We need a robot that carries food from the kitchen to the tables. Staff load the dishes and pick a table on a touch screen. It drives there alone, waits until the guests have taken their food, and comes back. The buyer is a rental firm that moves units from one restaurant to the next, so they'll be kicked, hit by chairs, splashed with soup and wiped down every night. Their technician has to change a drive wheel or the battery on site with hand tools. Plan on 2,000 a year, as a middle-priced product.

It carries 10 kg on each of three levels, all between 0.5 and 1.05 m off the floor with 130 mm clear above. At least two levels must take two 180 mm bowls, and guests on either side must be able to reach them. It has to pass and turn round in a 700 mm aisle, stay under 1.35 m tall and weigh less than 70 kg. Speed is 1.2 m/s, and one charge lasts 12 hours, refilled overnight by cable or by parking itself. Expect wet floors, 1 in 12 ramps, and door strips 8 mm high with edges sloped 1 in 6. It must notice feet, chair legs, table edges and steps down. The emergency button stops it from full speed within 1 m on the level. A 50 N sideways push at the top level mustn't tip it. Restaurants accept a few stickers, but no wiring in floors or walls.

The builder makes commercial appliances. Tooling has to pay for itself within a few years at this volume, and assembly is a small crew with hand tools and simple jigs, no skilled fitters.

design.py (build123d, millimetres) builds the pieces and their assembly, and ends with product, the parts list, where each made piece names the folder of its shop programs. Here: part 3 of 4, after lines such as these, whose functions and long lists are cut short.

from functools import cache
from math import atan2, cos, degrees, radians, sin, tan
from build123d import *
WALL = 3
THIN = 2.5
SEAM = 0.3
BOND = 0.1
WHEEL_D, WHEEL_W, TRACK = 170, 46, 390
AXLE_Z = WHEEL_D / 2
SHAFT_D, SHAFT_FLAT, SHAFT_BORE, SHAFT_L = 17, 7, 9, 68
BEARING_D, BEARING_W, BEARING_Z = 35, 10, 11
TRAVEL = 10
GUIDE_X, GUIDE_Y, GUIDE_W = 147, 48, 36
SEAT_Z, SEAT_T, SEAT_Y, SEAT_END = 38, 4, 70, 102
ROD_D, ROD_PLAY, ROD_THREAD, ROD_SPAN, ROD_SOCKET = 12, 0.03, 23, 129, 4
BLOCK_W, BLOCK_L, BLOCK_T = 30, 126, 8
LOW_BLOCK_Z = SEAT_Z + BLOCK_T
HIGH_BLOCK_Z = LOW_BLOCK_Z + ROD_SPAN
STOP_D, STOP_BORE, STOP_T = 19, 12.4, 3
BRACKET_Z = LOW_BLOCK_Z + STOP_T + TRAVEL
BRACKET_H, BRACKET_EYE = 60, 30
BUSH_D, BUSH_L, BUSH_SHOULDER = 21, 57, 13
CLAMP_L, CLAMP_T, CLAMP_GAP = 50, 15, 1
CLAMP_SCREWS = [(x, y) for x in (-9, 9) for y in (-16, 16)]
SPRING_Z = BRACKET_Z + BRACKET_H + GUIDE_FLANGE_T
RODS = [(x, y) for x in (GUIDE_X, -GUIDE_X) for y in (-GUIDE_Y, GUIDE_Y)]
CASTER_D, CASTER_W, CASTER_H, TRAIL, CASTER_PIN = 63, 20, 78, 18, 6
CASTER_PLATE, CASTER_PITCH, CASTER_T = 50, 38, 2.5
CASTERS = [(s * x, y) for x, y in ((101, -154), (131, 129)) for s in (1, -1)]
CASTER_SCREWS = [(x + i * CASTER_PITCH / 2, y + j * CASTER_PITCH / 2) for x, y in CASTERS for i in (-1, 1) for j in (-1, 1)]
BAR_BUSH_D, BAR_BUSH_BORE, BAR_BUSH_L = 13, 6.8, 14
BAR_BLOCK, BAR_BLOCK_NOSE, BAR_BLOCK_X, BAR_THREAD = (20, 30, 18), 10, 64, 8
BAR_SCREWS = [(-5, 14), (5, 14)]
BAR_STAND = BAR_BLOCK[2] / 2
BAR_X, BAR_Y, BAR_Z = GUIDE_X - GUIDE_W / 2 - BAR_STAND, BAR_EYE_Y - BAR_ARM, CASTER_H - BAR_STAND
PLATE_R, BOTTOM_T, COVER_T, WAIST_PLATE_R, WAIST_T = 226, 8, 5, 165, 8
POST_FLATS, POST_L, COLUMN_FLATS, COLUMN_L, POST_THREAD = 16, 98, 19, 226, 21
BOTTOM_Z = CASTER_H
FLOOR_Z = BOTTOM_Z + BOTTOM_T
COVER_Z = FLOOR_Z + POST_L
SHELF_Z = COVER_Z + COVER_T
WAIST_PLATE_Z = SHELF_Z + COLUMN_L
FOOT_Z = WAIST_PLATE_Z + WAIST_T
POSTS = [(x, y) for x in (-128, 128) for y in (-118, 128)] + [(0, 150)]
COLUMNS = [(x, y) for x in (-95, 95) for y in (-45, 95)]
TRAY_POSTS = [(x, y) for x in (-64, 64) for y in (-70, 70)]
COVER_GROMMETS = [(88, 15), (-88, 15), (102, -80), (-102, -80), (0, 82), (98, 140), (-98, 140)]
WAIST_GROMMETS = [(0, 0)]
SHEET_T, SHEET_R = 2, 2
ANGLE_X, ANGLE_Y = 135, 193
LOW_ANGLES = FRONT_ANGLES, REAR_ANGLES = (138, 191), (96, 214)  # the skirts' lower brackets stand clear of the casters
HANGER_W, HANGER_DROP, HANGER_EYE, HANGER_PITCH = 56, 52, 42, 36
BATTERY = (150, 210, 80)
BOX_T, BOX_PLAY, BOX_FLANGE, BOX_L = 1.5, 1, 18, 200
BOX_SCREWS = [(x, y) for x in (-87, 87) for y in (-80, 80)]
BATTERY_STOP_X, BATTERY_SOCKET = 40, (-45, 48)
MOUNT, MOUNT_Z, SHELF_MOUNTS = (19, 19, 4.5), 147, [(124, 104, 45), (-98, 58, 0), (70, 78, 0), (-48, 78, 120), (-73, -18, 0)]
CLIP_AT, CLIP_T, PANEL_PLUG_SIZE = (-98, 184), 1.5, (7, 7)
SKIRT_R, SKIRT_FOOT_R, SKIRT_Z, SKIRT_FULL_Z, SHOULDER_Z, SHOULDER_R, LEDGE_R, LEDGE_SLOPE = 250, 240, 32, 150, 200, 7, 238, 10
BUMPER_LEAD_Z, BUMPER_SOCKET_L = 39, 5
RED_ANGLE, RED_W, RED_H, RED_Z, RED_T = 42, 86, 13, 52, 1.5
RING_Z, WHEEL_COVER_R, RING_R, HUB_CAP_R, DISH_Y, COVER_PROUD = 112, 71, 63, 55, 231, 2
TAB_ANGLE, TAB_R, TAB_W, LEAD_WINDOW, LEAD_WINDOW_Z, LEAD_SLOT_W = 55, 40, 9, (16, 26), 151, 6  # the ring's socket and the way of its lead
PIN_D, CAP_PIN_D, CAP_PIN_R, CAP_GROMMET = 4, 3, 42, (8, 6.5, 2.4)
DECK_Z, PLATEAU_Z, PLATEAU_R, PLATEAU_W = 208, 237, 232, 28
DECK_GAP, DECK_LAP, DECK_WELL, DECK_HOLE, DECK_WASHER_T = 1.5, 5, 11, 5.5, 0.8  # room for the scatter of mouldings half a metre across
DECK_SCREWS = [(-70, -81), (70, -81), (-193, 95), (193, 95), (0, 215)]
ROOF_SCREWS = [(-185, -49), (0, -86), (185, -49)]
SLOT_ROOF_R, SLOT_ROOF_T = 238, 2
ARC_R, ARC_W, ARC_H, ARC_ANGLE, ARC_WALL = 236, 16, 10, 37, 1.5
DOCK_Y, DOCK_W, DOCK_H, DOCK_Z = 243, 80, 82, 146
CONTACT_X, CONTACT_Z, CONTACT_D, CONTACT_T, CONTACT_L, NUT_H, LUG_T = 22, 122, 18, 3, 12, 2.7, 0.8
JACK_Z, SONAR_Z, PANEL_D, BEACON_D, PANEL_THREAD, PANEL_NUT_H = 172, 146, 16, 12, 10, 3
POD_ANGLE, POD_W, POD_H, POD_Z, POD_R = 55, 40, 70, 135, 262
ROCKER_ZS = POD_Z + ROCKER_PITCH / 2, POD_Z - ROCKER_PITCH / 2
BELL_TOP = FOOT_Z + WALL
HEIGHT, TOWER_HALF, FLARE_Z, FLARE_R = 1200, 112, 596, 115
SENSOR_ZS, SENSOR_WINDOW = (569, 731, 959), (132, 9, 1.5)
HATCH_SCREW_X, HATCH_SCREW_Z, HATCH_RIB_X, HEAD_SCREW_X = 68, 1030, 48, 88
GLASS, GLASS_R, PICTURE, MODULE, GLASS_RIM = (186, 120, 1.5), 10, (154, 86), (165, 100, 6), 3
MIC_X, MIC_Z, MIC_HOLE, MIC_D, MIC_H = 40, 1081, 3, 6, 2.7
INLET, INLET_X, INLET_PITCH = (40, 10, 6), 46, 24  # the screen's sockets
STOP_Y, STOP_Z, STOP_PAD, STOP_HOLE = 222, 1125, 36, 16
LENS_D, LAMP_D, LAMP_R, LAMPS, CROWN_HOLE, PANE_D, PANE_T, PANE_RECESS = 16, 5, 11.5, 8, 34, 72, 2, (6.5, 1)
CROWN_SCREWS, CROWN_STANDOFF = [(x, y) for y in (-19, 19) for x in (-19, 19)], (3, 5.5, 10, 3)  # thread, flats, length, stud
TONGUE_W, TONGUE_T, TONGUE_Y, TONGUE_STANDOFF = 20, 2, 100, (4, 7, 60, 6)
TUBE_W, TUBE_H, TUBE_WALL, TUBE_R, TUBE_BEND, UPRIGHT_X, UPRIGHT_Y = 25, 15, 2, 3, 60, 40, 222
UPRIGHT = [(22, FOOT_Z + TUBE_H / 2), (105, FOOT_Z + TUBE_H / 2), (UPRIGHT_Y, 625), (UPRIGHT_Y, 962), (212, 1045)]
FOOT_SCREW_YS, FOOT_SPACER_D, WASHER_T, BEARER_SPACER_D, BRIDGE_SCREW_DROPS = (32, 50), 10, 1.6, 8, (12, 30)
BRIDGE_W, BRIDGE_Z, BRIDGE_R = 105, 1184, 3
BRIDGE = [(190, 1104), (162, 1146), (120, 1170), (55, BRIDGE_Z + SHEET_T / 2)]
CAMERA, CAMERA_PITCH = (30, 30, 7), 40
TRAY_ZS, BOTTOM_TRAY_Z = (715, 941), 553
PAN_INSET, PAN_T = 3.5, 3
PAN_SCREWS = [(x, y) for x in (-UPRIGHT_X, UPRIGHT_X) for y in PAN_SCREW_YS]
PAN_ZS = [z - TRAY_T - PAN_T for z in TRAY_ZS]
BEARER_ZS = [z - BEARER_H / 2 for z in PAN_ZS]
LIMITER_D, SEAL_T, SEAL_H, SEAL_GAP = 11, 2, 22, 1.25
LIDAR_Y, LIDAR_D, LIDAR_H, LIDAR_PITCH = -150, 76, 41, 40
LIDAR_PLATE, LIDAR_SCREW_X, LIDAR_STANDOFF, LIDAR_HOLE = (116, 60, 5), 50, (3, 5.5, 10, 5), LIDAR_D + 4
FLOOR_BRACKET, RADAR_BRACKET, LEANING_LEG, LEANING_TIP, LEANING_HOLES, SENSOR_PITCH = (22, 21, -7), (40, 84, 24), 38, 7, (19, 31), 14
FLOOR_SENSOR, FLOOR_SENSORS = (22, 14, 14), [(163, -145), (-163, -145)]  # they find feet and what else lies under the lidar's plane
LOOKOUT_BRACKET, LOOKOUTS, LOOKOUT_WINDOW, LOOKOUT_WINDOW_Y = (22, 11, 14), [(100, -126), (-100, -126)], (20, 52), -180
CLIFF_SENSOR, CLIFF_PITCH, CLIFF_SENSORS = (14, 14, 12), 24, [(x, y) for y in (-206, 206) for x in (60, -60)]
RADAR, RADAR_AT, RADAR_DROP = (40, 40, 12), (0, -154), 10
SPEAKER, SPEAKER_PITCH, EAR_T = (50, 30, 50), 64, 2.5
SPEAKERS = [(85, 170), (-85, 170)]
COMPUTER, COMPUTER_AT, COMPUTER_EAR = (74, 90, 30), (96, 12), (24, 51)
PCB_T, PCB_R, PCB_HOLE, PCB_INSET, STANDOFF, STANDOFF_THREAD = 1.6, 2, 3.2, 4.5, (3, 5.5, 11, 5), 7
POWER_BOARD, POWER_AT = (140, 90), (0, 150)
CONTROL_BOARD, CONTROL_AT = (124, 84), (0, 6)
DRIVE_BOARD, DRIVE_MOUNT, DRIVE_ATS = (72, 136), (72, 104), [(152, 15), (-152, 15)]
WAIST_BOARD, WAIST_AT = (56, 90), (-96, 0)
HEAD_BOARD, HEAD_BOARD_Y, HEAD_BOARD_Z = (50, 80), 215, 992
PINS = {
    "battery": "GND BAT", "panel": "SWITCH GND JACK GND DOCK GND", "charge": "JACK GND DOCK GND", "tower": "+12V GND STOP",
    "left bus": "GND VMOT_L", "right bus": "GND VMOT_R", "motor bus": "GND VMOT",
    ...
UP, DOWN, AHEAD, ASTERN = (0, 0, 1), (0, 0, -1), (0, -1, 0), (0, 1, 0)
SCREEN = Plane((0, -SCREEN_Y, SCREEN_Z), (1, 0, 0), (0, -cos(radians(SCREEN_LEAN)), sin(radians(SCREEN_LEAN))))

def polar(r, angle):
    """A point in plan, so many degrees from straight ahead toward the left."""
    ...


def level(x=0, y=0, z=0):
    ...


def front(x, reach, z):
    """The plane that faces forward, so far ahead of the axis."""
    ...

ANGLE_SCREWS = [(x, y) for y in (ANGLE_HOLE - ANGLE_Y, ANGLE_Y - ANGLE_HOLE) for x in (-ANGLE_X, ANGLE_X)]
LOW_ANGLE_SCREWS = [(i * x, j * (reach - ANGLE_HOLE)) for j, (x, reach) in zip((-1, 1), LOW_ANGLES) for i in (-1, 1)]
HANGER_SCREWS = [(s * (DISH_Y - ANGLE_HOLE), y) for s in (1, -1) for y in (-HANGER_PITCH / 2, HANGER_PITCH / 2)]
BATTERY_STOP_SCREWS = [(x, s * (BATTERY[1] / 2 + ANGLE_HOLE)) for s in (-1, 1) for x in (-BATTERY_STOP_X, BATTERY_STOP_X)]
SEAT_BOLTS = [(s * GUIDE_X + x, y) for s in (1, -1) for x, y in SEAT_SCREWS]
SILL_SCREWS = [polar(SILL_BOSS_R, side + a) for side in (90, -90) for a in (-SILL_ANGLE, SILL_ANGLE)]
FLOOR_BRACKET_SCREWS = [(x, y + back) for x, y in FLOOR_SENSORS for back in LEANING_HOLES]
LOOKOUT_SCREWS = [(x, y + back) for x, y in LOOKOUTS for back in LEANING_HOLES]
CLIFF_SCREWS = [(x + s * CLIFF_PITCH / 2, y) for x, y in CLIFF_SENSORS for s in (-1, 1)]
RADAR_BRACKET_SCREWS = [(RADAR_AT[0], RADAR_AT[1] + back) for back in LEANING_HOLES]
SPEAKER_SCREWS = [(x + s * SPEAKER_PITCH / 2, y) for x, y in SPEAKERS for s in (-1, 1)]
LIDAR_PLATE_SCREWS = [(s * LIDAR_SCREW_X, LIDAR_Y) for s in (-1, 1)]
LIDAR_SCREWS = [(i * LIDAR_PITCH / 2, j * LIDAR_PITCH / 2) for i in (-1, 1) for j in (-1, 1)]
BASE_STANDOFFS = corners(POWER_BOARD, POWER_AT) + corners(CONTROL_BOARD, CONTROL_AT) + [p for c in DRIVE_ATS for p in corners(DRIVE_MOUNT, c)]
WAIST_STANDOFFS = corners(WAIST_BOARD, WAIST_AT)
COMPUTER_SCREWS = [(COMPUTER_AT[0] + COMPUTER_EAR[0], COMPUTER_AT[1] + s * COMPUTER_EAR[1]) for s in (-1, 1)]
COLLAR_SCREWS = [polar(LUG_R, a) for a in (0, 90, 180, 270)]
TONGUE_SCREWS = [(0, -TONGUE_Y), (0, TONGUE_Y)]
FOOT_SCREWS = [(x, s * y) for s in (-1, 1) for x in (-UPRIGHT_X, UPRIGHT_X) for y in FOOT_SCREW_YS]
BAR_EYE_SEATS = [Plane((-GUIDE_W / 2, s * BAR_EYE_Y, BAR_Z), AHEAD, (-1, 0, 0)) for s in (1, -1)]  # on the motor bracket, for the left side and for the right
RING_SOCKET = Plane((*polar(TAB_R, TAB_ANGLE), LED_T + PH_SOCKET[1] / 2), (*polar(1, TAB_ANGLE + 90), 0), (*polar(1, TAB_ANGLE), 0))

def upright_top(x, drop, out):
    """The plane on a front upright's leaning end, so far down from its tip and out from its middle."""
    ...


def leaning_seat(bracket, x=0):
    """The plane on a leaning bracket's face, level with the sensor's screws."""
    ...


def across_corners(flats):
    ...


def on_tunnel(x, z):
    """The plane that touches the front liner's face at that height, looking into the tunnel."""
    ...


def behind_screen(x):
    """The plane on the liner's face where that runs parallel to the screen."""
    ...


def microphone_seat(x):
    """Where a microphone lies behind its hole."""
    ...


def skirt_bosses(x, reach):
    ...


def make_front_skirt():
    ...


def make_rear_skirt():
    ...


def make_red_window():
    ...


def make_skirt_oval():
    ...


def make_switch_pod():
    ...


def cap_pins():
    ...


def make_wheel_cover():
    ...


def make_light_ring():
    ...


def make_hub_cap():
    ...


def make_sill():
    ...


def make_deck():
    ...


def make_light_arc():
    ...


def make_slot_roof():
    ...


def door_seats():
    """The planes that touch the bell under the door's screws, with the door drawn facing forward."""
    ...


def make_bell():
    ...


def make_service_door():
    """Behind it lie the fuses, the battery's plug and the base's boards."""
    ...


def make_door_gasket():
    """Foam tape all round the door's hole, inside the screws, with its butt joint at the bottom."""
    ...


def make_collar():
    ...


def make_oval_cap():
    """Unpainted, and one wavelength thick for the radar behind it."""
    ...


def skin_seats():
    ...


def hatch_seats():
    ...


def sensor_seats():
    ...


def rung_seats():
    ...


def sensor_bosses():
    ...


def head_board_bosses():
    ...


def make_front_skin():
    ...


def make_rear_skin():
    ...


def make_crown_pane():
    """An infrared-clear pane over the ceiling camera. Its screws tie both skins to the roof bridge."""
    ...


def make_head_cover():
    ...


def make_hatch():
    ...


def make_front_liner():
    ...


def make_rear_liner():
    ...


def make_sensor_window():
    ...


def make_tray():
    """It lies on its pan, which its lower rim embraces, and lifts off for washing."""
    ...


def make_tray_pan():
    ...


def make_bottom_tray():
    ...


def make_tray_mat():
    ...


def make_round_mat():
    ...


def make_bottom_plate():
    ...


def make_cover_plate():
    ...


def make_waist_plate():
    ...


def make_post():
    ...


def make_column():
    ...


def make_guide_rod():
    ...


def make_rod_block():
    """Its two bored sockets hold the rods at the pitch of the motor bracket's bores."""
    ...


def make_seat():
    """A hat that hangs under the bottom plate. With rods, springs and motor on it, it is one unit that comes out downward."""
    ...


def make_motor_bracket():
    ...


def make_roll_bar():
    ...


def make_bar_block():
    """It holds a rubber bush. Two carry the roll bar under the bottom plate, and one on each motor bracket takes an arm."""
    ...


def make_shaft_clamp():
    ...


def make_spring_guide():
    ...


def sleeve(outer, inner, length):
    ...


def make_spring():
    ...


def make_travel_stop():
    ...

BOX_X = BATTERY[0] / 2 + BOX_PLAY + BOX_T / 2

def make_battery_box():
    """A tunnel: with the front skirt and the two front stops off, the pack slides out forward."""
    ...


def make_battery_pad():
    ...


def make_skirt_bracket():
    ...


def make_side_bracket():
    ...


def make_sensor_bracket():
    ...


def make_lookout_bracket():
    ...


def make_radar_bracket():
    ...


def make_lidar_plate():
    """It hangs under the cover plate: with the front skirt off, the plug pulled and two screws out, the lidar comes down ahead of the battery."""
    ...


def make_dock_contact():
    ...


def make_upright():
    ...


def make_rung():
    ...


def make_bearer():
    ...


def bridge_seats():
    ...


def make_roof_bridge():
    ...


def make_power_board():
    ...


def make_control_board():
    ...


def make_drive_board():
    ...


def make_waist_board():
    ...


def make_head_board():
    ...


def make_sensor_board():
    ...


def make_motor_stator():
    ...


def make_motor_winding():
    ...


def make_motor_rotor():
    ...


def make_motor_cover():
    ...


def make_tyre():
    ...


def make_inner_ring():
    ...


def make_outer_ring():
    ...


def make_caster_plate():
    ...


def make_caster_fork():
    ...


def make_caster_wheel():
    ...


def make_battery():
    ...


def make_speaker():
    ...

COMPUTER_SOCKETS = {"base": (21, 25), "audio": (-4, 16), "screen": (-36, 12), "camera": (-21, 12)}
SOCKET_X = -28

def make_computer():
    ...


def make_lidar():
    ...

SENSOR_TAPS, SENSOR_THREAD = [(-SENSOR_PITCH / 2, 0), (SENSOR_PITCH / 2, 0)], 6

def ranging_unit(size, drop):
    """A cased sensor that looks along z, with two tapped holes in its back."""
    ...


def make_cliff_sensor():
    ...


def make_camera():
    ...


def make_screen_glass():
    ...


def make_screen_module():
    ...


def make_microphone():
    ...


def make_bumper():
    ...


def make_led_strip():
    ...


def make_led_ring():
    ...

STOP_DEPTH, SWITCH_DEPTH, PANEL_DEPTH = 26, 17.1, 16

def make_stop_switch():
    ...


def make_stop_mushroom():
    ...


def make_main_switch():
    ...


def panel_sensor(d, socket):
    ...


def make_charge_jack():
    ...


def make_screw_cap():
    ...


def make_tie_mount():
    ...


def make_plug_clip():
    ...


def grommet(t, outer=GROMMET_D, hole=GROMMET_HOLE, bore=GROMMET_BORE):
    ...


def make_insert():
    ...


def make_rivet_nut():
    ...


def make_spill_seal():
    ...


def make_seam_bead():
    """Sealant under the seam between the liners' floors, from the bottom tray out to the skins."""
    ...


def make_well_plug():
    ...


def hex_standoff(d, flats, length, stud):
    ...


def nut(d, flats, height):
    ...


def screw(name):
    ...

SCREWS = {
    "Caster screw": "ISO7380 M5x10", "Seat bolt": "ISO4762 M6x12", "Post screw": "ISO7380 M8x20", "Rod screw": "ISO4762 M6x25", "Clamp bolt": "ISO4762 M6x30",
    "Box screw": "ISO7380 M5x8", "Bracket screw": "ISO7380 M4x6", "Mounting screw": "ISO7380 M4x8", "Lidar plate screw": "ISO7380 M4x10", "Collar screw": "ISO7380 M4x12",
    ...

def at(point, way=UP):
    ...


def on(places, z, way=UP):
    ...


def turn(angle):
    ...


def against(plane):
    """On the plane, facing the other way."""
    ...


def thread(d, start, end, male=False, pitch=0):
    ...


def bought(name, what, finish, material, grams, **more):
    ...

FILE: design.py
def bought_panel_nut(name, d):
    return bought(name, f"panel nut M{d} x 1", "black plastic", "PA6", 1, threads=[thread(d, (0, 0, 0), (0, 0, PANEL_NUT_H), False, 1)])


def barrel_thread(d):
    return [thread(d, (0, 0, 0), (0, 0, -PANEL_THREAD), True, 1)]


HALVES = (turn(0), turn(180))
SIDES = (turn(90), turn(-90))
HUBS = [half * Plane((TRACK / 2, 0, AXLE_Z), ASTERN, (1, 0, 0)).location for half in HALVES]
CARRIAGES = [half * Location((GUIDE_X, 0, 0)) for half in HALVES]
REAR = HALVES[1]
STOP_AT = REAR * front(0, STOP_Y, STOP_Z).location
JACK_AT, SONAR_AT, BEACON_AT = (REAR * front(0, DOCK_Y, z).location for z in (JACK_Z, SONAR_Z, CONTACT_Z))
LEANING_BRACKETS = [(Location((*p, BOTTOM_Z)), FLOOR_BRACKET) for p in FLOOR_SENSORS] + [(Location((*RADAR_AT, WAIST_PLATE_Z)), RADAR_BRACKET)]
*FLOOR_SEATS, RADAR_SEAT = (Plane(place * leaning_seat(bracket).location) for place, bracket in LEANING_BRACKETS)
LOOKOUTS_AT = [against(level(x, y, PLATEAU_Z + SLOT_ROOF_T)) for x, y in LOOKOUTS]
LOOKOUT_SEATS = [Plane(place * leaning_seat(LOOKOUT_BRACKET).location) for place in LOOKOUTS_AT]
BAR_BLOCKS_AT = [c * seat.location for c, seat in zip(CARRIAGES, BAR_EYE_SEATS)] + [against(level(s * BAR_BLOCK_X, BAR_Y, BOTTOM_Z)) * REAR for s in (1, -1)]
RINGS_AT = [side * front(0, DISH_Y + THIN, RING_Z).location for side in SIDES]
CONTACTS_AT = [REAR * front(x, DOCK_Y, CONTACT_Z).location for x in (-CONTACT_X, CONTACT_X)]
SWITCH_AT, RELEASE_AT = (turn(180 + POD_ANGLE) * Plane((0, -POD_R, z), UP, AHEAD).location for z in ROCKER_ZS)
MOUNTS_AT = [Plane((s * (BOX_X + BOX_T / 2), COVER_GROMMETS[0][1], MOUNT_Z), UP, (s, 0, 0)) for s in (1, -1)]
MOUNTS_AT += [Plane((x, y, SHELF_Z), (*polar(1, angle), 0), UP) for x, y, angle in SHELF_MOUNTS]
LIDAR_PLATE_Z, LIDAR_Z = COVER_Z - LIDAR_PLATE[2], COVER_Z + LIDAR_STANDOFF[2]
PCB_Z, WAIST_PCB_Z = SHELF_Z + STANDOFF[2], FOOT_Z + STANDOFF[2]
HEAD_BOARD_AT = front(0, HEAD_BOARD_Y, HEAD_BOARD_Z).location

# Wiring, with the frame insulated from both poles
#
# Rails
#   BAT     battery, 48 V, 15 A fuse; jack and dock contacts each charge it through a 5 A fuse and a diode of their own
#   VMOT    BAT through two DC relays in series, the second bridging a precharge resistor, and a 10 A fuse each: 48 V, 3.2 A to each drive board
#   +48V    BAT through a 3 A fuse and a soft-start transistor, which the main switch turns on: 0.8 A to the converter
#   +12V    power board's converter, 3 A, fused four ways: control board 2 A, computer 2 A, head 1 A, stop loop 0.5 A
#   STOP    +12V through the stop button, 0.09 A: coils of both bus relays, and the gate drivers' enable
#   V12     each drive board's own 0.25 A for gates, logic and light ring: from VMOT, or from the control board while VMOT is cut
#   +5V     control board's converter, 1.2 A: lidar, radar, floor, cliff, dock and tray sensors; head board's converter, 1 A: screen
#   +5VA    head board's filter and linear regulator, 4 mA: microphones and their amplifier, returning through the Audio cable
# Units
#   Hub motors, with Hall sensors and encoder    drive boards' bridges and timers    Left motor, Right motor
#   Brakes: 2.5 A drawn from the windings        drive boards' current sinks         Left motor, Right motor
#   Brake release switch                         grounds FREE                        Release, Left CAN, Right CAN
#   Stop button                                  feeds STOP                          Rear tower, Tower supply, Logic, Left CAN, Right CAN
#   Tray sensors                                 control board                       Rear tower, Trunk
#   Main switch, jack, dock contacts             power board                         Rear panel, Panel lead
#   Charger sensing: no driving while JACK_ON    control board                       Logic
#   Lidar, radar, bumper                         control board                       Lidar, Radar, Bumper
#   Floor and cliff sensors                      control board                       Left floor, Right floor, Rear floor, Lookouts
#   Rear sonar, dock beacon receiver             control board                       Dock sensors
#   Blue strip, green rings                      control board, drive boards         Strip, Left ring, Right ring
#   Speakers                                     computer's amplifier                Computer, Trunk, Speakers
#   Screen                                       head board, computer                Head, Face, Screen
#   Microphones                                  head board, computer's line input   Microphones, Audio
#   Ceiling camera                               computer                            Camera

SIGNAL_COLOURS = ["white", "yellow", "green", "blue", "orange", "violet", "grey", "brown"]
ACROSS = (1, 0, 0)
TIE_ZS, PANEL_PLUG = (490, 580, 685, 825), (*CLIP_AT, COVER_Z - CLIP_T - PANEL_PLUG_SIZE[1] / 2)


def socket(board, ref, **more):
    return {"board": board if "-" in board else f"{board} board-1", "ref": ref, **more}


def end(copy, by, point, out, **more):
    return {"on": copy, "by": by, "at": list(point), "out": list(out), **more}


def tie(copy, point, along=UP):
    return {"tie": copy, "at": list(point), "along": list(along)}


def tape(copy, point, along):
    return {"by": "tape", "on": copy, "at": list(point), "along": list(along)}


def mount_tie(k, bundle):
    return tie(f"Tie mount-{k}", MOUNTS_AT[k - 1].offset(MOUNT[2] + bundle / 2).origin, MOUNTS_AT[k - 1].x_dir)


def pillar_tie(kind, k, side, z, bundle):
    """A tie round a post or column; side is where the bundle lies, in degrees from straight ahead."""
    places, flats = (POSTS, POST_FLATS) if kind == "Post" else (COLUMNS, COLUMN_FLATS)
    return tie(f"{kind}-{k}", Vector(*places[k - 1], z) + polar((across_corners(flats) + bundle) / 2, side))


def upright_tie(k, inner, z, bundle):
    """A tie round an upright, with the bundle on its inner or outer side."""
    sx, sy = ((-1, -1), (1, -1), (1, 1), (-1, 1))[k - 1]
    (y0, z0), (y1, z1) = next(leg for leg in zip(UPRIGHT, UPRIGHT[1:]) if leg[1][1] > z)
    lean = (y1 - y0) / (z1 - z0)
    return tie(f"Upright-{k}", (sx * (UPRIGHT_X + (-1 if inner else 1) * (TUBE_W + bundle) / 2), sy * (y0 + lean * (z - z0)), z), (0, sy * lean, 1))


def colour(net, pin):
    return "black" if net.endswith("GND") else "red" if net[0] == "+" or net.startswith(("BAT", "VMOT")) or net.endswith("12") else SIGNAL_COLOURS[pin % len(SIGNAL_COLOURS)]


def current(net, amps):
    """Amps in one wire of a plug whose supply carries so many."""
    if net.startswith("SPK"):
        return 0.6
    if net in ("LOOP12", "STOP"):
        return 0.09
    return amps if colour(net, 0) in ("red", "black") or net in ("U", "V", "W", "JACK", "DOCK", "RING", "STRIP") else 0.04


def wires(plug, size, amps, to=None, start="a"):
    """One wire from each pin of a plug: to the same pin of end b, or to the pins listed."""
    nets = PINS[plug].split()
    far = to.split() if to else [f"b.{pin}" for pin in range(1, len(nets) + 1)]
    renamed = {"CTL12": ">+12V", "VMOT_L": ">VMOT", "VMOT_R": ">VMOT"} | ({f"TRAY{k}": ">TRAY" for k in (1, 2, 3)} if plug == "rear" else {})
    return [[net + renamed.get(net, ""), f"{start}.{pin}", far[pin - 1], f"{size} {colour(net, pin)}", current(net, amps)] for pin, net in enumerate(nets, 1)]


def harness(name, after, ends, runs, holds=None, cover=None, **conductors):
    runs = [[list(step) if isinstance(step, tuple) else step for step in run] for run in runs]
    return {"name": name, "after": after, "ends": ends, "holds": holds or {}, "runs": [{"via": run, "cover": cover} if cover else run for run in runs], **conductors}


def drive_harnesses(side, k, s, bus, can):
    board, hanger, ring = f"Drive board-{k}", f"Side bracket-{k}", Plane(RINGS_AT[k - 1] * RING_SOCKET.location)
    return [
        harness(f"{side} bus", "Board screw-1", {"a": socket("Power", f"J{2 + k}", keyed="pins at this end, sleeves at the other"), "b": socket(board, "J1")},
                [["a", bus[0], (s * 76 + 6, 116 + s * 18, 232), "t", bus[1], "b"]], {"t": mount_tie(2 + k, 6)}, wires=wires(f"{side.lower()} bus", "AWG16 silicone", 3.2)),
        harness(f"{side} CAN", "Board screw-1", {"a": socket("Control", f"J{1 + k}"), "b": socket(board, "J4")},
                [["a", can, "b"]], cover="twisted", wires=wires("drive", "AWG26", 0.3)),
        harness(f"{side} motor", "Board screw-1",
                {"m": end(f"Motor stator-{k}", "lead", (s * (TRACK / 2 - SHAFT_L), 0, AXLE_Z), (-s, 0, 0)), "a": socket(board, "J2"), "e": socket(board, "J3")},
                [["m", 100, "t"], ["t", 75, (s * 86, 15, 188), "a"], ["t", 130, (s * 86, 15 - s * 7, 188), (s * 100, 15 - s * 18, 230), "e"]],
                {"t": mount_tie(k, 6) | {"after": "Seat bolt-1"}},
                wires=wires("phases", "AWG18 silicone", 5, "m.1 m.2 m.3") + wires("encoder", "AWG28", 0.1, "m.4 m.5 m.6 m.7 m.8 m.9 m.10", "e")),
        # Taped over the side bracket, which shields it from the tyre, while the base is still open; plugged in under the hub cap
        harness(f"{side} ring", "Board screw-1", {"a": socket(board, "J5"), "b": end(f"LED ring-{k}", "JST PH 2", ring.origin, -ring.z_dir, row=list(ring.x_dir), after=f"LED ring-{k}")},
                [["a", 55, "t1", 56, (s * (DISH_Y + 1), 0, SHELF_Z), "t2", 80, "b"]],
                {"t1": tape(hanger, (s * (DISH_Y - 14), 0, SHELF_Z + SHEET_T + 1), ACROSS), "t2": tape(hanger, (s * (DISH_Y + 1), 0, LEAD_WINDOW_Z), UP)},
                wires=wires("ring", "AWG26", 0.15)),
    ]


def cliff_lead(k, way):
    x, y = CLIFF_SENSORS[k - 1]
    return end(f"Cliff sensor-{k}", "lead", (x + way * CLIFF_SENSOR[0] / 2, y, BOTTOM_Z - 9), (way, 0, 0))


def floor_harness(side, k, s, ref, post):
    """One side's floor sensor and front cliff sensor."""
    return harness(f"{side} floor", "Board screw-1",
                   {"a": socket("Control", ref, keyed="label"), "c": cliff_lead(k, s),
                    "f": end(f"Floor sensor-{k}", "lead", FLOOR_SEATS[k - 1].from_local_coords((s * 8, FLOOR_SENSOR[1] / 2, 11)), UP)},
                   [["a", 70, "u", 145, (s * 106, -76, 186), "t"], ["t", 100, (s * 168, -156, 96), "f"], ["t", 95, "p", 70, (s * 92, -214, 80), "c"]],
                   {"u": tape("Cover plate-1", (s * 66, -58, SHELF_Z + 1.5), (*polar(1, s * 70), 0)), "t": pillar_tie("Post", post, s * 60, 125, 3),
                    "p": tape("Bottom plate-1", (s * 106, -186, FLOOR_Z + 1.2), (*polar(1, -s * 25), 0))},
                   wires=wires(f"{side.lower()} floor", "AWG26", 0.04, "f.1 f.2 f.3 c.1 c.2 c.3"))

def base_harnesses():
    def inline(out, mate):
        return end("Plug clip-1", "Micro-Fit 2x2", PANEL_PLUG, out, row=ACROSS, mates=mate)

    def lugs(copy, place):
        back = Plane(place).offset(-SWITCH_DEPTH)
        return end(copy, "spade 4.8", back.origin, -back.z_dir, row=UP, pitch=7, after="@rear skirt")

    jack = Plane(JACK_AT).offset(-PANEL_DEPTH)
    rings = [Plane(p).offset(-THIN - NUT_H) for p in CONTACTS_AT]
    return [
        harness("Battery", "Board screw-1",
                {"a": socket("Power", "J1"), "b": end("Battery-1", "XT60", (BATTERY_SOCKET[0], -BATTERY[1] / 2, FLOOR_Z + BATTERY_SOCKET[1]), AHEAD, row=ACROSS)},
                [["a", 120, (6, 108, 246), "t1", 110, (-72, 40, 198), "t2", 140, (-100, -82, 186), "t3", 115, (-80, -142, 118), "b"]],
                {"t1": mount_tie(6, 7.5), "t2": mount_tie(7, 7.5), "t3": pillar_tie("Post", 1, 90, 140, 7.5)}, wires=wires("battery", "AWG14 silicone", 7)),
        harness("Panel lead", "Board screw-1",
                {"a": socket("Power", "J2"), "b": inline(AHEAD, "Rear panel.a"), "s": lugs("Main switch-1", SWITCH_AT)},
                [["a", 140, (-84, 146, 238), (-100, 138, 186), "t"], ["t", 90, "b"], ["t", 150, (-150, 156, 122), "s"]], {"t": pillar_tie("Post", 2, 110, 150, 5)},
                wires=wires("panel", "AWG20", 2, "s.1 s.2 b.1 b.2 b.3 b.4")),
        harness("Release", "Board screw-1", {"a": socket("Control", "J15"), "s": lugs("Release switch-1", RELEASE_AT)},
                [["a", 95, "u", 120, (-96, 132, 186), "t", 130, (-150, 110, 100), "s"]],
                {"u": tape("Cover plate-1", (-77, 90, SHELF_Z + 1.8), ASTERN), "t": pillar_tie("Post", 2, 0, 140, 3.5)}, wires=wires("release", "AWG20", 0.01, "s.1 s.2")),
        harness("Rear panel", "Main switch-1",
                {"a": inline(ASTERN, "Panel lead.b"), "j": end("Charge jack-1", "solder", jack.origin, AHEAD, row=ACROSS, pitch=4),
                 **{f"c{k}": end(f"Contact nut-{k}", "ring M5", p.origin, UP, row=AHEAD, after="Contact nut-1") for k, p in enumerate(rings, 1)}},
                [["a", 120, (-128, 196, 164), "t"], ["t", 85, "j"], ["t", 120, "c1"], ["t", 65, "c2"]],
                {"t": tape("Rear skirt-1", (*polar(SKIRT_R - WALL - 2.8, 197), 160), (*polar(1, 107), 0))}, wires=wires("charge", "AWG20", 2, "j.1 j.2 c1.1 c2.1")),
        harness("Logic", "Board screw-1", {"a": socket("Power", "J5"), "b": socket("Control", "J1")}, [["a", 170, (22, 100, 250), "b"]], cover="tape", wires=wires("logic feed", "AWG24", 1.2)),
        *drive_harnesses("Left", 1, 1, (110, 70), 110),
        *drive_harnesses("Right", 2, -1, (120, 120), 85),
        harness("Lidar", "Board screw-1", {"a": socket("Control", "J6"), "b": end("Lidar-1", "JST PH 5", (0, LIDAR_Y, LIDAR_Z), DOWN, row=ACROSS)},
                [["b", 105, (-30, -160, 174), "t", 195, (-94, -78, 186), "a"]], {"t": tape("Cover plate-1", (-84, -165, COVER_Z - 1.7), ACROSS)}, "sleeve", wires=wires("lidar", "AWG26", 0.5)),
        floor_harness("Left", 1, 1, "J7", 3),
        floor_harness("Right", 2, -1, "J12", 1),
        harness("Rear floor", "Board screw-1", {"a": socket("Control", "J14", keyed="label"), "c1": cliff_lead(3, -1), "c2": cliff_lead(4, 1)},
                [["a", 110, (44, 26, 228), (20, 50, 222), "u", 140, (6, 84, 186), "t"], *[["t", 80, f"p{k}", 70, (s * 32, 231, 80), f"c{k}"] for k, s in ((1, 1), (2, -1))]],
                {"u": tape("Cover plate-1", (18, 62, SHELF_Z + 1.5), (*polar(1, 30), 0)), "t": pillar_tie("Post", 5, 150, 120, 3),
                 **{f"p{k}": tape("Bottom plate-1", (s * 26, 208, FLOOR_Z + 1.2), ASTERN) for k, s in ((1, 1), (2, -1))}},
                wires=wires("rear floor", "AWG26", 0.02, "c1.1 c1.2 c1.3 c2.1 c2.2 c2.3")),
        harness("Lookouts", "Roof screw-1",
                {"a": socket("Control", "J13", keyed="label"),
                 **{f"f{k}": end(f"Floor sensor-{k + 2}", "lead", LOOKOUT_SEATS[k - 1].from_local_coords((s * FLOOR_SENSOR[0] / 2, 0, 7)), (-s, 0, 0)) for k, s in ((1, 1), (2, -1))}},
                [["a", 100, (-10, -60, 246), "y"], ["y", 125, "f1"], ["y", 100, "f2"]], {"y": tape("Slot roof-1", (-12, -105, PLATEAU_Z + SLOT_ROOF_T + 1.5), AHEAD)},
                wires=wires("lookouts", "AWG26", 0.04, "f1.1 f1.2 f1.3 f2.1 f2.2 f2.3")),
        harness("Bumper", "Board screw-1", {"a": socket("Control", "J8"), "b": end("Bumper-1", "JST PH 2", (0, BUMPER_SOCKET_L - SKIRT_FOOT_R, BUMPER_LEAD_Z), ASTERN, row=ACROSS)},
                [["b", 215, (4, -233, 78), (55, -222, 130), "t", 185, (98, -82, 186), "u", 65, "a"]],
                {"t": tape("Cover plate-1", (84, -180, COVER_Z - 1.2), AHEAD), "u": tape("Cover plate-1", (46, -64, SHELF_Z + 1.2), ACROSS)}, wires=wires("bumper", "AWG26", 0.01)),
        harness("Dock sensors", "Board screw-1",
                {"a": socket("Control", "J11"), **{name: end(copy, plug, Plane(place).offset(-PANEL_DEPTH).origin, AHEAD, row=ACROSS, after="@rear skirt")
                                                   for name, copy, plug, place in (("s", "Sonar-1", "JST PH 3", SONAR_AT), ("b", "Beacon receiver-1", "JST GH 3", BEACON_AT))}},
                [["a", 165, (-6, 60, 230), (-7, 84, 188), (-11, 120, 172), "t"], ["t", 130, "s"], ["t", 130, "b"]], {"t": pillar_tie("Post", 5, -90, 150, 3.5)},
                wires=wires("dock", "AWG26", 0.02, "s.1 s.2 s.3 b.1 b.2 b.3")),
        harness("Radar", "Board screw-17", {"a": socket("Control", "J10"), "b": end("Radar-1", "lead", RADAR_SEAT.from_local_coords((0, -2 * RADAR_DROP, 0)), -RADAR_SEAT.z_dir)},
                [["b", 70, "r", 200, (45, -110, 372), "t", 125, "a"]],
                {"r": tape("Radar bracket-1", RADAR_SEAT.from_local_coords((0, 35, -SHEET_T - 1.3)), RADAR_SEAT.y_dir), "t": pillar_tie("Column", 3, -60, 300, 3)},
                "twisted", wires=wires("radar", "AWG26", 0.3)),
        harness("Strip", "@deck", {"a": socket("Control", "J9"), "b": end("LED strip-1", "lead", (0, ARC_W / 2 - ARC_R, DECK_Z), DOWN)},
                [["b", 115, "t", 145, (52, -96, 199), "a"]], {"t": tape("Deck-1", (58, -152, DECK_Z - WALL - 1), ASTERN) | {"after": "Light arc-1"}}, wires=wires("strip", "AWG26", 0.2)),
        harness("Speakers", "Board screw-1",
                {"a": socket("Control", "J5"), **{f"s{k}": end(f"Speaker-{k}", "lead", (x * 0.8, y - SPEAKER[1] / 2, FLOOR_Z + 20), AHEAD) for k, (x, y) in enumerate(SPEAKERS, 1)}},
                [["a", 65, "t1", 125, (98, 140, 186), "y"], ["y", 95, "s1"], ["y", 145, "t2", 95, "s2"]],
                {"t1": mount_tie(5, 2.5), "y": pillar_tie("Post", 4, -110, 150, 3), "t2": pillar_tie("Post", 5, 0, 130, 2.5)},
                wires=wires("speakers", "AWG26", 0.6, "s1.1 s1.2 s2.1 s2.2")),
    ]


def tower_harnesses():
    def port(name, by):
        return end("Computer-1", by, (COMPUTER_AT[0] + SOCKET_X, COMPUTER_AT[1] + COMPUTER_SOCKETS[name][0], FOOT_Z + COMPUTER[2]), UP, row=ASTERN)

    def inlet(x, by):
        return end("Screen module-1", by, SCREEN.from_local_coords((x, -INLET[1] / 2, -MODULE[2] - INLET[2] / 2)), -SCREEN.y_dir, row=ACROSS)

    def ties(k, inner, bundle, heights):
        return {f"t{n}": upright_tie(k, inner, z, bundle) for n, z in enumerate(heights, 1)}

    def chin_tape(x):
        return tape("Roof bridge-1", upright_top(x, 12, TUBE_H / 2 + SHEET_T + 1.5).origin, upright_top(0, 0, 0).y_dir)

    capsules = {f"m{k}": end(f"Microphone-{k}", "lead", microphone_seat(x).offset(-MIC_H).origin, -SCREEN.z_dir) for k, x in ((1, MIC_X), (2, -MIC_X))}
    roof = [Vector(-20, -reach, z) for reach, z in BRIDGE[-2:]]
    roof_tape = (roof[0] + roof[1]) / 2 + Vector(0, 0, 3)
    return [
        harness("Tower supply", "Board screw-17", {"a": socket("Power", "J6"), "b": socket("Waist", "J1")},
                [["a", 150, "t", 335, (-4, 6, 405), (-4, 6, 440), (-45, 24, 482), "b"]], {"t": pillar_tie("Column", 2, 135, 320, 5)}, "tape", wires=wires("tower", "AWG20", 1.4)),
        harness("Trunk", "Board screw-17", {"a": socket("Control", "J4"), "b": socket("Waist", "J2")},
                [["a", 130, "t", 320, (-2, -5, 405), (-2, -5, 440), (-38, 0, 470), "b"]], {"t": pillar_tie("Column", 2, 45, 305, 5)}, "twisted", wires=wires("trunk", "AWG26", 0.1)),
        harness("Computer", "Board screw-17", {"a": socket("Waist", "J3"), "b": port("base", "JST XH 8")}, [["a", 215, (0, -8, 490), "b"]], cover="twisted",
                wires=wires("computer", "AWG24", 0.9)),
        harness("Rear tower", "@rear liner",
                {"a": socket("Waist", "J4", keyed="red housing"), **{f"s{k}": socket(f"Sensor board-{k}", "J1") for k in (1, 2, 3)},
                 "e": end("Stop switch-1", "JST PH 2", (0, STOP_Y - STOP_DEPTH + 4, STOP_Z + 1 - STOP_HOLE / 2), DOWN, row=ACROSS)},
                [["a", 185, (-80, 36, 466), (-30, 66, 452), "t1", 55, "t2", 190, (-22, 202, 556), "t3", 117, "t4", 112, "t5", 98, (-23, 224, 950), "t6", 185, (-16, 232, 1012), (28, 224, 1062), "e"],
                 ["t2", 80, "s1"], ["t3", 65, "s2"], ["t5", 70, "s3"]], ties(4, True, 4.5, (462, 505, 665, 780, 890, 985)), "twisted",
                wires=wires("rear", "AWG26", 0.04, "s1.1 s1.2 s1.3 s2.1 s2.2 s2.3 s3.1 s3.2 s3.3 e.1 e.2")),
        harness("Head", "Camera screw-1", {"a": socket("Waist", "J5"), "b": socket("Head", "J1")},
                [["a", 185, (-62, -42, 480), (-26, -84, 470), "t1", 107, "t2", 112, "t3", 143, "t4", 135, "b"]], ties(1, True, 3.5, TIE_ZS), "twisted",
                wires=wires("head", "AWG24", 0.5)),
        # Each channel is paired with a ground, and the cable's screen has the last pin at both ends
        harness("Audio", "Camera screw-1", {"a": port("audio", "JST XH 5"), "b": socket("Head", "J4")},
                [["a", 195, (40, -40, 490), (24, -90, 470), "t1", 107, "t2", 112, "t3", 143, "t4", 133, "b"]], ties(2, True, 5, TIE_ZS),
                cables=[{"kind": "2x2x0.14 screened twisted-pair cable", "from": "a", "to": "b",
                         "cores": [[net, str(pin), str(pin), core, 0.01] for pin, (net, core) in enumerate(zip(PINS["audio"].split(), ("white", "brown", "green", "yellow", "screen")), 1)]}]),
        harness("Screen", "Camera screw-1", {"a": port("screen", "JST PH 4"), "b": inlet(INLET_X + INLET_PITCH / 2, "JST GH 4")},
                [["a", 145, (82, -66, 478), "t1", 107, "t2", 112, "t3", 143, "t4", 92, "t5", 78, "t6", 175, (56, -216, 1030), (58, -208, 1050), (80, -196, 1088), "b"]], ties(2, False, 4, (*TIE_ZS, 915, 990)),
                cables=[{"kind": "USB cable", "d": 3.5, "from": "a", "to": "b", "amps": 0.1}]),
        harness("Camera", "Camera screw-1",
                {"a": port("camera", "JST PH 5"), "b": end("Ceiling camera-1", "JST SH 4", (0, -CAMERA[1] / 2, BRIDGE_Z + SHEET_T + 3), AHEAD, row=ACROSS)},
                [["a", 225, (30, -36, 478), (-48, -84, 464), (-58, -124, 468), "t1", 107, "t2", 112, "t3", 143, "t4", 92, "t5", 78, "t6", 265, (-56, -194, 1100), (-46, -158, 1154), "r", 78, "b"]],
                ties(1, False, 4, (*TIE_ZS, 915, 990)) | {"r": tape("Roof bridge-1", roof_tape, roof[1] - roof[0])},
                cables=[{"kind": "USB cable", "d": 3.5, "from": "a", "to": "b", "amps": 0.4}]),
        harness("Face", "Camera screw-1", {"a": socket("Head", "J2"), "b": inlet(INLET_X - INLET_PITCH / 2, "JST PH 2")},
                [["a", 60, "y", 135, (30, -204, 1100), "b"]], {"y": chin_tape(18)}, "twisted", wires=wires("screen", "AWG26", 1)),
        harness("Microphones", "@head", {"a": socket("Head", "J3"), **capsules},
                [["a", 39, "y"], *[["y", 70, (s * 22, -225, 1052), (s * 39, -216, 1065), f"m{k}"] for k, s in ((1, 1), (2, -1))]], {"y": chin_tape(0)}, "twisted",
                wires=wires("capsules", "AWG26", 0.01, "m1.1 m1.2 m2.1 m2.2")),
    ]


def harnesses():
    return base_harnesses() + tower_harnesses()


if __name__ == "__main__":
    post, column, rod, seat, bracket, clamp = make_post(), make_column(), make_guide_rod(), make_seat(), make_motor_bracket(), make_shaft_clamp()
    guide, spring, stop, bush = make_spring_guide(), make_spring(), make_travel_stop(), sleeve(BUSH_D - 0.02, ROD_D, BUSH_L)
    stator, winding, rotor, motor_cover, tyre = make_motor_stator(), make_motor_winding(), make_motor_rotor(), make_motor_cover(), make_tyre()
    inner_ring, outer_ring = make_inner_ring(), make_outer_ring()
    caster_plate, caster_fork, caster_wheel = make_caster_plate(), make_caster_fork(), make_caster_wheel()
    angle, hanger, sill, red_window, contact = make_skirt_bracket(), make_side_bracket(), make_sill(), make_red_window(), make_dock_contact()
    wheel_cover, light_ring, hub_cap, led_ring = make_wheel_cover(), make_light_ring(), make_hub_cap(), make_led_ring()
    upright, rung, bearer, tray, pan, mat = make_upright(), make_rung(), make_bearer(), make_tray(), make_tray_pan(), make_tray_mat()
    drive_board, sensor_board, sensor_window, screw_cap = make_drive_board(), make_sensor_board(), make_sensor_window(), make_screw_cap()
    speaker, floor_sensor, microphone, cover_grommet = make_speaker(), ranging_unit(FLOOR_SENSOR, 0), make_microphone(), grommet(COVER_T)
    standoff, crown_standoff, tongue_standoff = (hex_standoff(*size) for size in (STANDOFF, CROWN_STANDOFF, TONGUE_STANDOFF))
    contact_nut, panel_nut, tie_mount, insert = nut(5, 8, NUT_H), nut(PANEL_D, 19, PANEL_NUT_H), make_tie_mount(), make_insert()
    rod_block, sensor_bracket, bead, well_plug, deck_washer = make_rod_block(), make_sensor_bracket(), make_seam_bead(), make_well_plug(), sleeve(9, 4.3, DECK_WASHER_T)
    foot_spacer, bearer_spacer = sleeve(FOOT_SPACER_D, 6.4, TUBE_H - TUBE_WALL), sleeve(BEARER_SPACER_D, 5.3, TUBE_H - TUBE_WALL)
    limiter, washer, rivet_nut, cap_grommet = sleeve(LIMITER_D, 8.4, THIN), sleeve(12, 6.4, WASHER_T), make_rivet_nut(), grommet(THIN, *CAP_GROMMET)
    bar_block, bar_bush, rocker = make_bar_block(), sleeve(BAR_BUSH_D + SEAM, BAR_BUSH_BORE, BAR_BUSH_L), make_main_switch()
    cliff_sensor, lookout_bracket, lookout_nut, lidar_standoff = make_cliff_sensor(), make_lookout_bracket(), nut(4, 7, 3.2), hex_standoff(*LIDAR_STANDOFF)

    assembly = Compound(children=[
        Location((0, 0, BOTTOM_Z)) * make_bottom_plate(),  # Bottom plate-1
        *[p * caster_plate for p in on(CASTERS, 0)],  # Caster plate
        *[p * caster_fork for p in on(CASTERS, 0)],  # Caster fork
        *[at((x, y + TRAIL, CASTER_D / 2), (1, 0, 0)) * caster_wheel for x, y in CASTERS],  # Caster wheel
        *[p * screw(SCREWS["Caster screw"]) for p in on(CASTER_SCREWS, CASTER_H - CASTER_T, DOWN)],  # Caster screw
        *[p * seat for p in CARRIAGES],  # Seat
        *[p * screw(SCREWS["Seat bolt"]) for p in on(SEAT_BOLTS, BOTTOM_Z - SEAT_T, DOWN)],  # Seat bolt
        *[p * post for p in on(POSTS, FLOOR_Z) + on(TRAY_POSTS, FOOT_Z)],  # Post
        *[p * column for p in on(COLUMNS, SHELF_Z)],  # Column
        *[p * screw(SCREWS["Floor screw"]) for p in on(POSTS, BOTTOM_Z, DOWN)],  # Floor screw
        *[p * screw(SCREWS["Post screw"]) for p in on(POSTS, SHELF_Z) + on(COLUMNS, COVER_Z, DOWN) + on(COLUMNS, FOOT_Z)
          + on(TRAY_POSTS, WAIST_PLATE_Z, DOWN) + on(TRAY_POSTS, FOOT_Z + POST_L + THIN)],  # Post screw
        *[p * face * rod_block for face in (at((0, 0, LOW_BLOCK_Z)), against(level(z=HIGH_BLOCK_Z))) for p in CARRIAGES],  # Rod block
        *[p * rod for p in on(RODS, LOW_BLOCK_Z - ROD_SOCKET)],  # Guide rod
        *[p * screw(SCREWS["Rod screw"]) for p in on(RODS, SEAT_Z - SEAT_T, DOWN) + on(RODS, HIGH_BLOCK_Z + BLOCK_T)],  # Rod screw
        *[p * stop for p in on(RODS, LOW_BLOCK_Z) + on(RODS, HIGH_BLOCK_Z - TRAVEL - STOP_T)],  # Travel stop
        *[p * guide for p in on(RODS, BRACKET_Z + BRACKET_H)],  # Spring guide
        *[p * spring for p in on(RODS, SPRING_Z)],  # Spring
        *[p * bracket for p in CARRIAGES],  # Motor bracket
        *[p * bush for p in on(RODS, BRACKET_Z + BRACKET_H - BUSH_L)],  # Bush
        *[p * Location((0, 0, AXLE_Z + SHAFT_FLAT)) * clamp for p in CARRIAGES],  # Shaft clamp
        *[c * p * screw(SCREWS["Clamp bolt"]) for c in CARRIAGES for p in on(CLAMP_SCREWS, AXLE_Z + SHAFT_FLAT + CLAMP_T)],  # Clamp bolt
        Location((0, BAR_Y, BAR_Z)) * make_roll_bar(),  # Roll bar-1
        *[p * bar_block for p in BAR_BLOCKS_AT],  # Bar block
        *[p * at((-BAR_BUSH_L / 2, 0, BAR_STAND), ACROSS) * bar_bush for p in BAR_BLOCKS_AT],  # Bar bush
        *[p * q * screw(SCREWS["Bar screw"]) for p in BAR_BLOCKS_AT for q in on(BAR_SCREWS, BAR_BLOCK[2])],  # Bar screw
        *[p * stator for p in HUBS],  # Motor stator
        *[p * winding for p in HUBS],  # Motor winding
        *[p * rotor for p in HUBS],  # Motor rotor
        *[p * motor_cover for p in HUBS],  # Motor cover
        *[p * tyre for p in HUBS],  # Tyre
        *[p * Location((0, 0, z)) * inner_ring for p in HUBS for z in (BEARING_Z, -BEARING_Z - BEARING_W)],  # Bearing inner ring
        *[p * Location((0, 0, z)) * outer_ring for p in HUBS for z in (BEARING_Z, -BEARING_Z - BEARING_W)],  # Bearing outer ring
        Location((0, 0, FLOOR_Z)) * make_battery(),  # Battery-1
        Location((0, 0, FLOOR_Z + BATTERY[2])) * make_battery_pad(),  # Battery pad-1
        Location((0, 0, FLOOR_Z)) * make_battery_box(),  # Battery box-1
        *[p * screw(SCREWS["Box screw"]) for p in on(BOX_SCREWS, FLOOR_Z + BOX_T)],  # Box screw
        *[h * Location((x, -BATTERY[1] / 2, FLOOR_Z + SHEET_T), (180, 0, 0)) * angle for h in HALVES for x in (-BATTERY_STOP_X, BATTERY_STOP_X)],  # Battery stop
        *[p * screw(SCREWS["Service screw"]) for p in on(BATTERY_STOP_SCREWS, FLOOR_Z + SHEET_T) + on(LOW_ANGLE_SCREWS, BOTTOM_Z - SHEET_T, DOWN)],  # Service screw
        *[p.location * tie_mount for p in MOUNTS_AT],  # Tie mount
        Location((*CLIP_AT, COVER_Z), (180, 0, 0)) * make_plug_clip(),  # Plug clip-1
        *[p * speaker for p in on(SPEAKERS, FLOOR_Z)],  # Speaker
        *[p * sensor_bracket for p in on(FLOOR_SENSORS, BOTTOM_Z)],  # Sensor bracket
        *[p.location * floor_sensor for p in FLOOR_SEATS + LOOKOUT_SEATS],  # Floor sensor
        *[against(level(x, y, BOTTOM_Z)) * cliff_sensor for x, y in CLIFF_SENSORS],  # Cliff sensor
        *[p * screw(SCREWS["Sensor screw"]) for p in [seat.location * q for seat in (*FLOOR_SEATS, RADAR_SEAT, *LOOKOUT_SEATS) for q in on(SENSOR_TAPS, -SHEET_T, DOWN)]
          + on(CLIFF_SCREWS, BOTTOM_Z - EAR_T, DOWN)],  # Sensor screw
        *[p * sill for p in SIDES],  # Sill
        *[p * screw(SCREWS["Sill screw"]) for p in on(SILL_SCREWS, FLOOR_Z)],  # Sill screw
        Location((0, 0, COVER_Z)) * make_cover_plate(),  # Cover plate-1
        *[p * cover_grommet for p in on(COVER_GROMMETS, COVER_Z)],  # Grommet
        *[p * standoff for p in on(BASE_STANDOFFS, SHELF_Z) + on(WAIST_STANDOFFS, FOOT_Z)],  # Standoff
        Location((*POWER_AT, PCB_Z)) * make_power_board(),  # Power board-1
        Location((*CONTROL_AT, PCB_Z)) * make_control_board(),  # Control board-1
        *[Location((*p, PCB_Z)) * half * drive_board for p, half in zip(DRIVE_ATS, HALVES)],  # Drive board
        *[p * screw(SCREWS["Board screw"]) for p in on(BASE_STANDOFFS, PCB_Z + PCB_T) + on(WAIST_STANDOFFS, WAIST_PCB_Z + PCB_T)],  # Board screw
        Location((0, LIDAR_Y, LIDAR_PLATE_Z)) * make_lidar_plate(),  # Lidar plate-1
        Location((0, LIDAR_Y, LIDAR_Z)) * make_lidar(),  # Lidar-1
        *[at((x, LIDAR_Y + y, LIDAR_Z), DOWN) * lidar_standoff for x, y in LIDAR_SCREWS],  # Lidar standoff
        *[at((x, LIDAR_Y + y, LIDAR_PLATE_Z), DOWN) * screw(SCREWS["Lidar screw"]) for x, y in LIDAR_SCREWS],  # Lidar screw
        *[p * screw(SCREWS["Lidar plate screw"]) for p in on(LIDAR_PLATE_SCREWS, LIDAR_PLATE_Z, DOWN)],  # Lidar plate screw

        Location() * make_front_skirt(),  # Front skirt-1
        REAR * make_rear_skirt(),  # Rear skirt-1
        *[p * angle for p in [h * Location((x, -ANGLE_Y, SHELF_Z)) for h in HALVES for x in (-ANGLE_X, ANGLE_X)]
          + [h * against(level(s * x, -reach, BOTTOM_Z)) for h, (x, reach) in zip(HALVES, LOW_ANGLES) for s in (-1, 1)]],  # Skirt bracket
        *[h * against(p.offset(-SHEET_T)) * screw(SCREWS["Skirt screw"]) for h, place in zip(HALVES, LOW_ANGLES) for p in skirt_bosses(*place)],  # Skirt screw
        *[p * Location((0, -DISH_Y, SHELF_Z)) * hanger for p in SIDES],  # Side bracket
        *[p * screw(SCREWS["Bracket screw"]) for p in on(HANGER_SCREWS + ANGLE_SCREWS, SHELF_Z + SHEET_T)
          + on(FLOOR_BRACKET_SCREWS, BOTTOM_Z - SHEET_T, DOWN) + on(RADAR_BRACKET_SCREWS, WAIST_PLATE_Z - SHEET_T, DOWN)],  # Bracket screw
        *[p * rivet_nut for p in [side * front(s * HANGER_PITCH / 2, DISH_Y, SHELF_Z - HANGER_EYE).location for side in SIDES for s in (-1, 1)]
          + [h * p.offset(-SHEET_T).location for h in HALVES for p in bridge_seats()]],  # Rivet nut
        *[turn(s * RED_ANGLE) * red_window for s in (1, -1)],  # Red window
        Location() * make_skirt_oval(),  # Skirt oval-1
        Location() * make_bumper(),  # Bumper-1
        *[p * contact for p in CONTACTS_AT],  # Dock contact
        *[p * at((0, 0, -z), DOWN) * contact_nut for z in (THIN, THIN + NUT_H + LUG_T) for p in CONTACTS_AT],  # Contact nut
        JACK_AT * make_charge_jack(),  # Charge jack-1
        JACK_AT * at((0, 0, -THIN), DOWN) * panel_nut,  # Jack nut-1
        SONAR_AT * panel_sensor(PANEL_D, (8, 4.7, 4.6)),  # Sonar-1
        SONAR_AT * at((0, 0, -THIN), DOWN) * panel_nut,  # Sonar nut-1
        BEACON_AT * panel_sensor(BEACON_D, (5.2, 4.4, 3.1)),  # Beacon receiver-1
        BEACON_AT * at((0, 0, -THIN), DOWN) * nut(BEACON_D, 15, PANEL_NUT_H),  # Beacon nut-1
        turn(180 + POD_ANGLE) * make_switch_pod(),  # Switch pod-1
        SWITCH_AT * rocker,  # Main switch-1
        RELEASE_AT * rocker,  # Release switch-1
        *[p * wheel_cover for p in SIDES],  # Wheel cover
        *[side * p.location * cap_grommet for side in SIDES for p in cap_pins()],  # Cap grommet
        *[p * front(s * HANGER_PITCH / 2, DISH_Y + THIN, SHELF_Z - HANGER_EYE).location * screw(SCREWS["Wheel cover screw"]) for p in SIDES for s in (-1, 1)],  # Wheel cover screw
        *[p * led_ring for p in RINGS_AT],  # LED ring
        *[p * light_ring for p in SIDES],  # Light ring
        *[p * hub_cap for p in SIDES],  # Hub cap
        Location() * make_deck(),  # Deck-1
        *[p * deck_washer for p in on(DECK_SCREWS, SHELF_Z + THIN)],  # Deck washer
        *[p * screw(SCREWS["Mounting screw"]) for p in on(SPEAKER_SCREWS, FLOOR_Z + EAR_T) + on(DECK_SCREWS, SHELF_Z + THIN + DECK_WASHER_T)
          + on(COMPUTER_SCREWS, FOOT_Z + EAR_T) + on(LOOKOUT_SCREWS, PLATEAU_Z, DOWN)],  # Mounting screw
        Location((0, 0, DECK_Z)) * make_led_strip(),  # LED strip-1
        Location((0, 0, DECK_Z)) * make_light_arc(),  # Light arc-1
        Location((0, 0, PLATEAU_Z)) * make_slot_roof(),  # Slot roof-1
        *[p * screw(SCREWS["Roof screw"]) for p in on(ROOF_SCREWS, PLATEAU_Z + SLOT_ROOF_T)],  # Roof screw
        *[p * lookout_bracket for p in LOOKOUTS_AT],  # Lookout bracket
        *[p * lookout_nut for p in on(LOOKOUT_SCREWS, PLATEAU_Z + SLOT_ROOF_T + SHEET_T)],  # Lookout nut

        Location((0, 0, WAIST_PLATE_Z)) * make_waist_plate(),  # Waist plate-1
        Location((*WAIST_GROMMETS[0], WAIST_PLATE_Z)) * grommet(WAIST_T),  # Waist grommet-1
        Location((*WAIST_AT, WAIST_PCB_Z)) * make_waist_board(),  # Waist board-1
        Location((*COMPUTER_AT, FOOT_Z)) * make_computer(),  # Computer-1
        Location((*RADAR_AT, WAIST_PLATE_Z)) * make_radar_bracket(),  # Radar bracket-1
        RADAR_SEAT.location * ranging_unit(RADAR, RADAR_DROP),  # Radar-1
        Location() * make_bell(),  # Bell-1
        *[REAR * p.location * insert for p in door_seats()],  # Door insert
        REAR * make_service_door(),  # Service door-1
        REAR * make_door_gasket(),  # Door gasket-1
        *[REAR * p.offset(WALL + BOND).location * screw(SCREWS["Door screw"]) for p in door_seats()],  # Door screw
        Location() * make_oval_cap(),  # Oval cap-1

        Location() * make_collar(),  # Collar-1
        *[p * screw(SCREWS["Collar screw"]) for p in on(COLLAR_SCREWS, BELL_TOP + THIN)],  # Collar screw

        *[h * Location((x, 0, 0)) * upright for h in HALVES for x in (-UPRIGHT_X, UPRIGHT_X)],  # Upright
        *[p * foot_spacer for p in on(FOOT_SCREWS, FOOT_Z + TUBE_WALL)],  # Foot spacer
        *[p * washer for p in on(FOOT_SCREWS, FOOT_Z + TUBE_H)],  # Foot washer
        *[p * screw(SCREWS["Foot bolt"]) for p in on(FOOT_SCREWS, FOOT_Z + TUBE_H + WASHER_T)],  # Foot bolt
        *[h * against(front(x, UPRIGHT_Y + TUBE_H / 2, z)) * bearer_spacer for h in HALVES for z in BEARER_ZS for x in (-UPRIGHT_X, UPRIGHT_X)],  # Bearer spacer
        *[h * front(0, UPRIGHT_Y + TUBE_H / 2, z).location * rung for h in HALVES for z in BEARER_ZS],  # Rung
        *[h * p.offset(SHEET_T).location * screw(SCREWS["Rung screw"]) for h in HALVES for p in rung_seats()],  # Rung screw
        *[Location((x, 0, z)) * bearer for z in BEARER_ZS for x in (-UPRIGHT_X, UPRIGHT_X)],  # Bearer
        *[h * front(x, UPRIGHT_Y + TUBE_H / 2 + SHEET_T, z).location * screw(SCREWS["Bearer bolt"]) for h in HALVES for z in BEARER_ZS for x in (-UPRIGHT_X, UPRIGHT_X)],  # Bearer bolt
        Location() * make_roof_bridge(),  # Roof bridge-1
        *[h * p.location * screw(SCREWS["Bridge screw"]) for h in HALVES for p in bridge_seats()],  # Bridge screw
        Location((0, 0, BRIDGE_Z + SHEET_T)) * make_camera(),  # Ceiling camera-1
        *[Location((s * CAMERA_PITCH / 2, 0, BRIDGE_Z + SHEET_T + EAR_T)) * screw(SCREWS["Camera screw"]) for s in (-1, 1)],  # Camera screw
        Location() * make_front_liner(),  # Front liner-1
        REAR * make_rear_liner(),  # Rear liner-1
        HEAD_BOARD_AT * make_head_board(),  # Head board-1
        *[REAR * p.location * sensor_board for p in sensor_seats()],  # Sensor board
        *[h * p.offset(PCB_T).location * screw(SCREWS["Boss screw"]) for h, bosses in zip(HALVES, (head_board_bosses(), sensor_bosses())) for p in bosses],  # Boss screw
        *[REAR * on_tunnel(0, z).offset(BOND).location * sensor_window for z in SENSOR_ZS],  # Sensor window
        Location() * make_front_skin(),  # Front skin-1
        REAR * make_rear_skin(),  # Rear skin-1
        *[h * bead for h in HALVES],  # Seam bead
        *[p * tongue_standoff for p in on(TONGUE_SCREWS, FOOT_Z)],  # Tongue standoff
        *[p * screw(SCREWS["Tongue screw"]) for p in on(TONGUE_SCREWS, FOOT_Z + TONGUE_STANDOFF[2] + TONGUE_T)],  # Tongue screw
        *[p * crown_standoff for p in on(CROWN_SCREWS, BRIDGE_Z + SHEET_T)],  # Crown standoff
        Location() * make_crown_pane(),  # Crown pane-1
        *[p * screw(SCREWS["Pane screw"]) for p in on(CROWN_SCREWS, HEIGHT + PANE_T - PANE_RECESS[1])],  # Pane screw
        Location() * make_hatch(),  # Hatch-1
        Location() * make_head_cover(),  # Head cover-1
        *[p * screw(SCREWS["Skin screw"]) for p in [h * against(p) for h in HALVES for p in skin_seats()]
          + [against(p) for p in hatch_seats() + [behind_screen(s * HEAD_SCREW_X).offset(-BOND / 2) for s in (-1, 1)]]],  # Skin screw
        *[h * against(p.offset(-3)) * screw_cap for h in HALVES for p in skin_seats()],  # Screw cap
        SCREEN.location * make_screen_glass(),  # Screen glass-1
        SCREEN.location * make_screen_module(),  # Screen module-1
        *[microphone_seat(x).location * microphone for x in (MIC_X, -MIC_X)],  # Microphone
        STOP_AT * make_stop_switch(),  # Stop switch-1
        STOP_AT * make_stop_mushroom(),  # Stop mushroom-1
        STOP_AT * at((0, 0, -WALL), DOWN) * panel_nut,  # Stop nut-1

        *[Location((0, 0, z)) * tray for z in TRAY_ZS],  # Tray
        *[Location((0, 0, z)) * pan for z in PAN_ZS],  # Tray pan
        *[p * screw(SCREWS["Pan screw"]) for z in PAN_ZS for p in on(PAN_SCREWS, z + PAN_T)],  # Pan screw
        *[Location((0, 0, z)) * mat for z in TRAY_ZS],  # Tray mat
        Location() * make_bottom_tray(),  # Bottom tray-1
        Location() * make_spill_seal(),  # Spill seal-1
        *[p * limiter for p in on(TRAY_POSTS, FOOT_Z + POST_L)],  # Limiter
        *[p * well_plug for p in on(TRAY_POSTS, BOTTOM_TRAY_Z)],  # Well plug
        Location((0, 0, BOTTOM_TRAY_Z)) * make_round_mat(),  # Round mat-1
    ])

    WHITE, BLUE, GREY_BLUE = "#f1eee6 paint", "#1f7fd0 paint", "#8290b4 plastic"
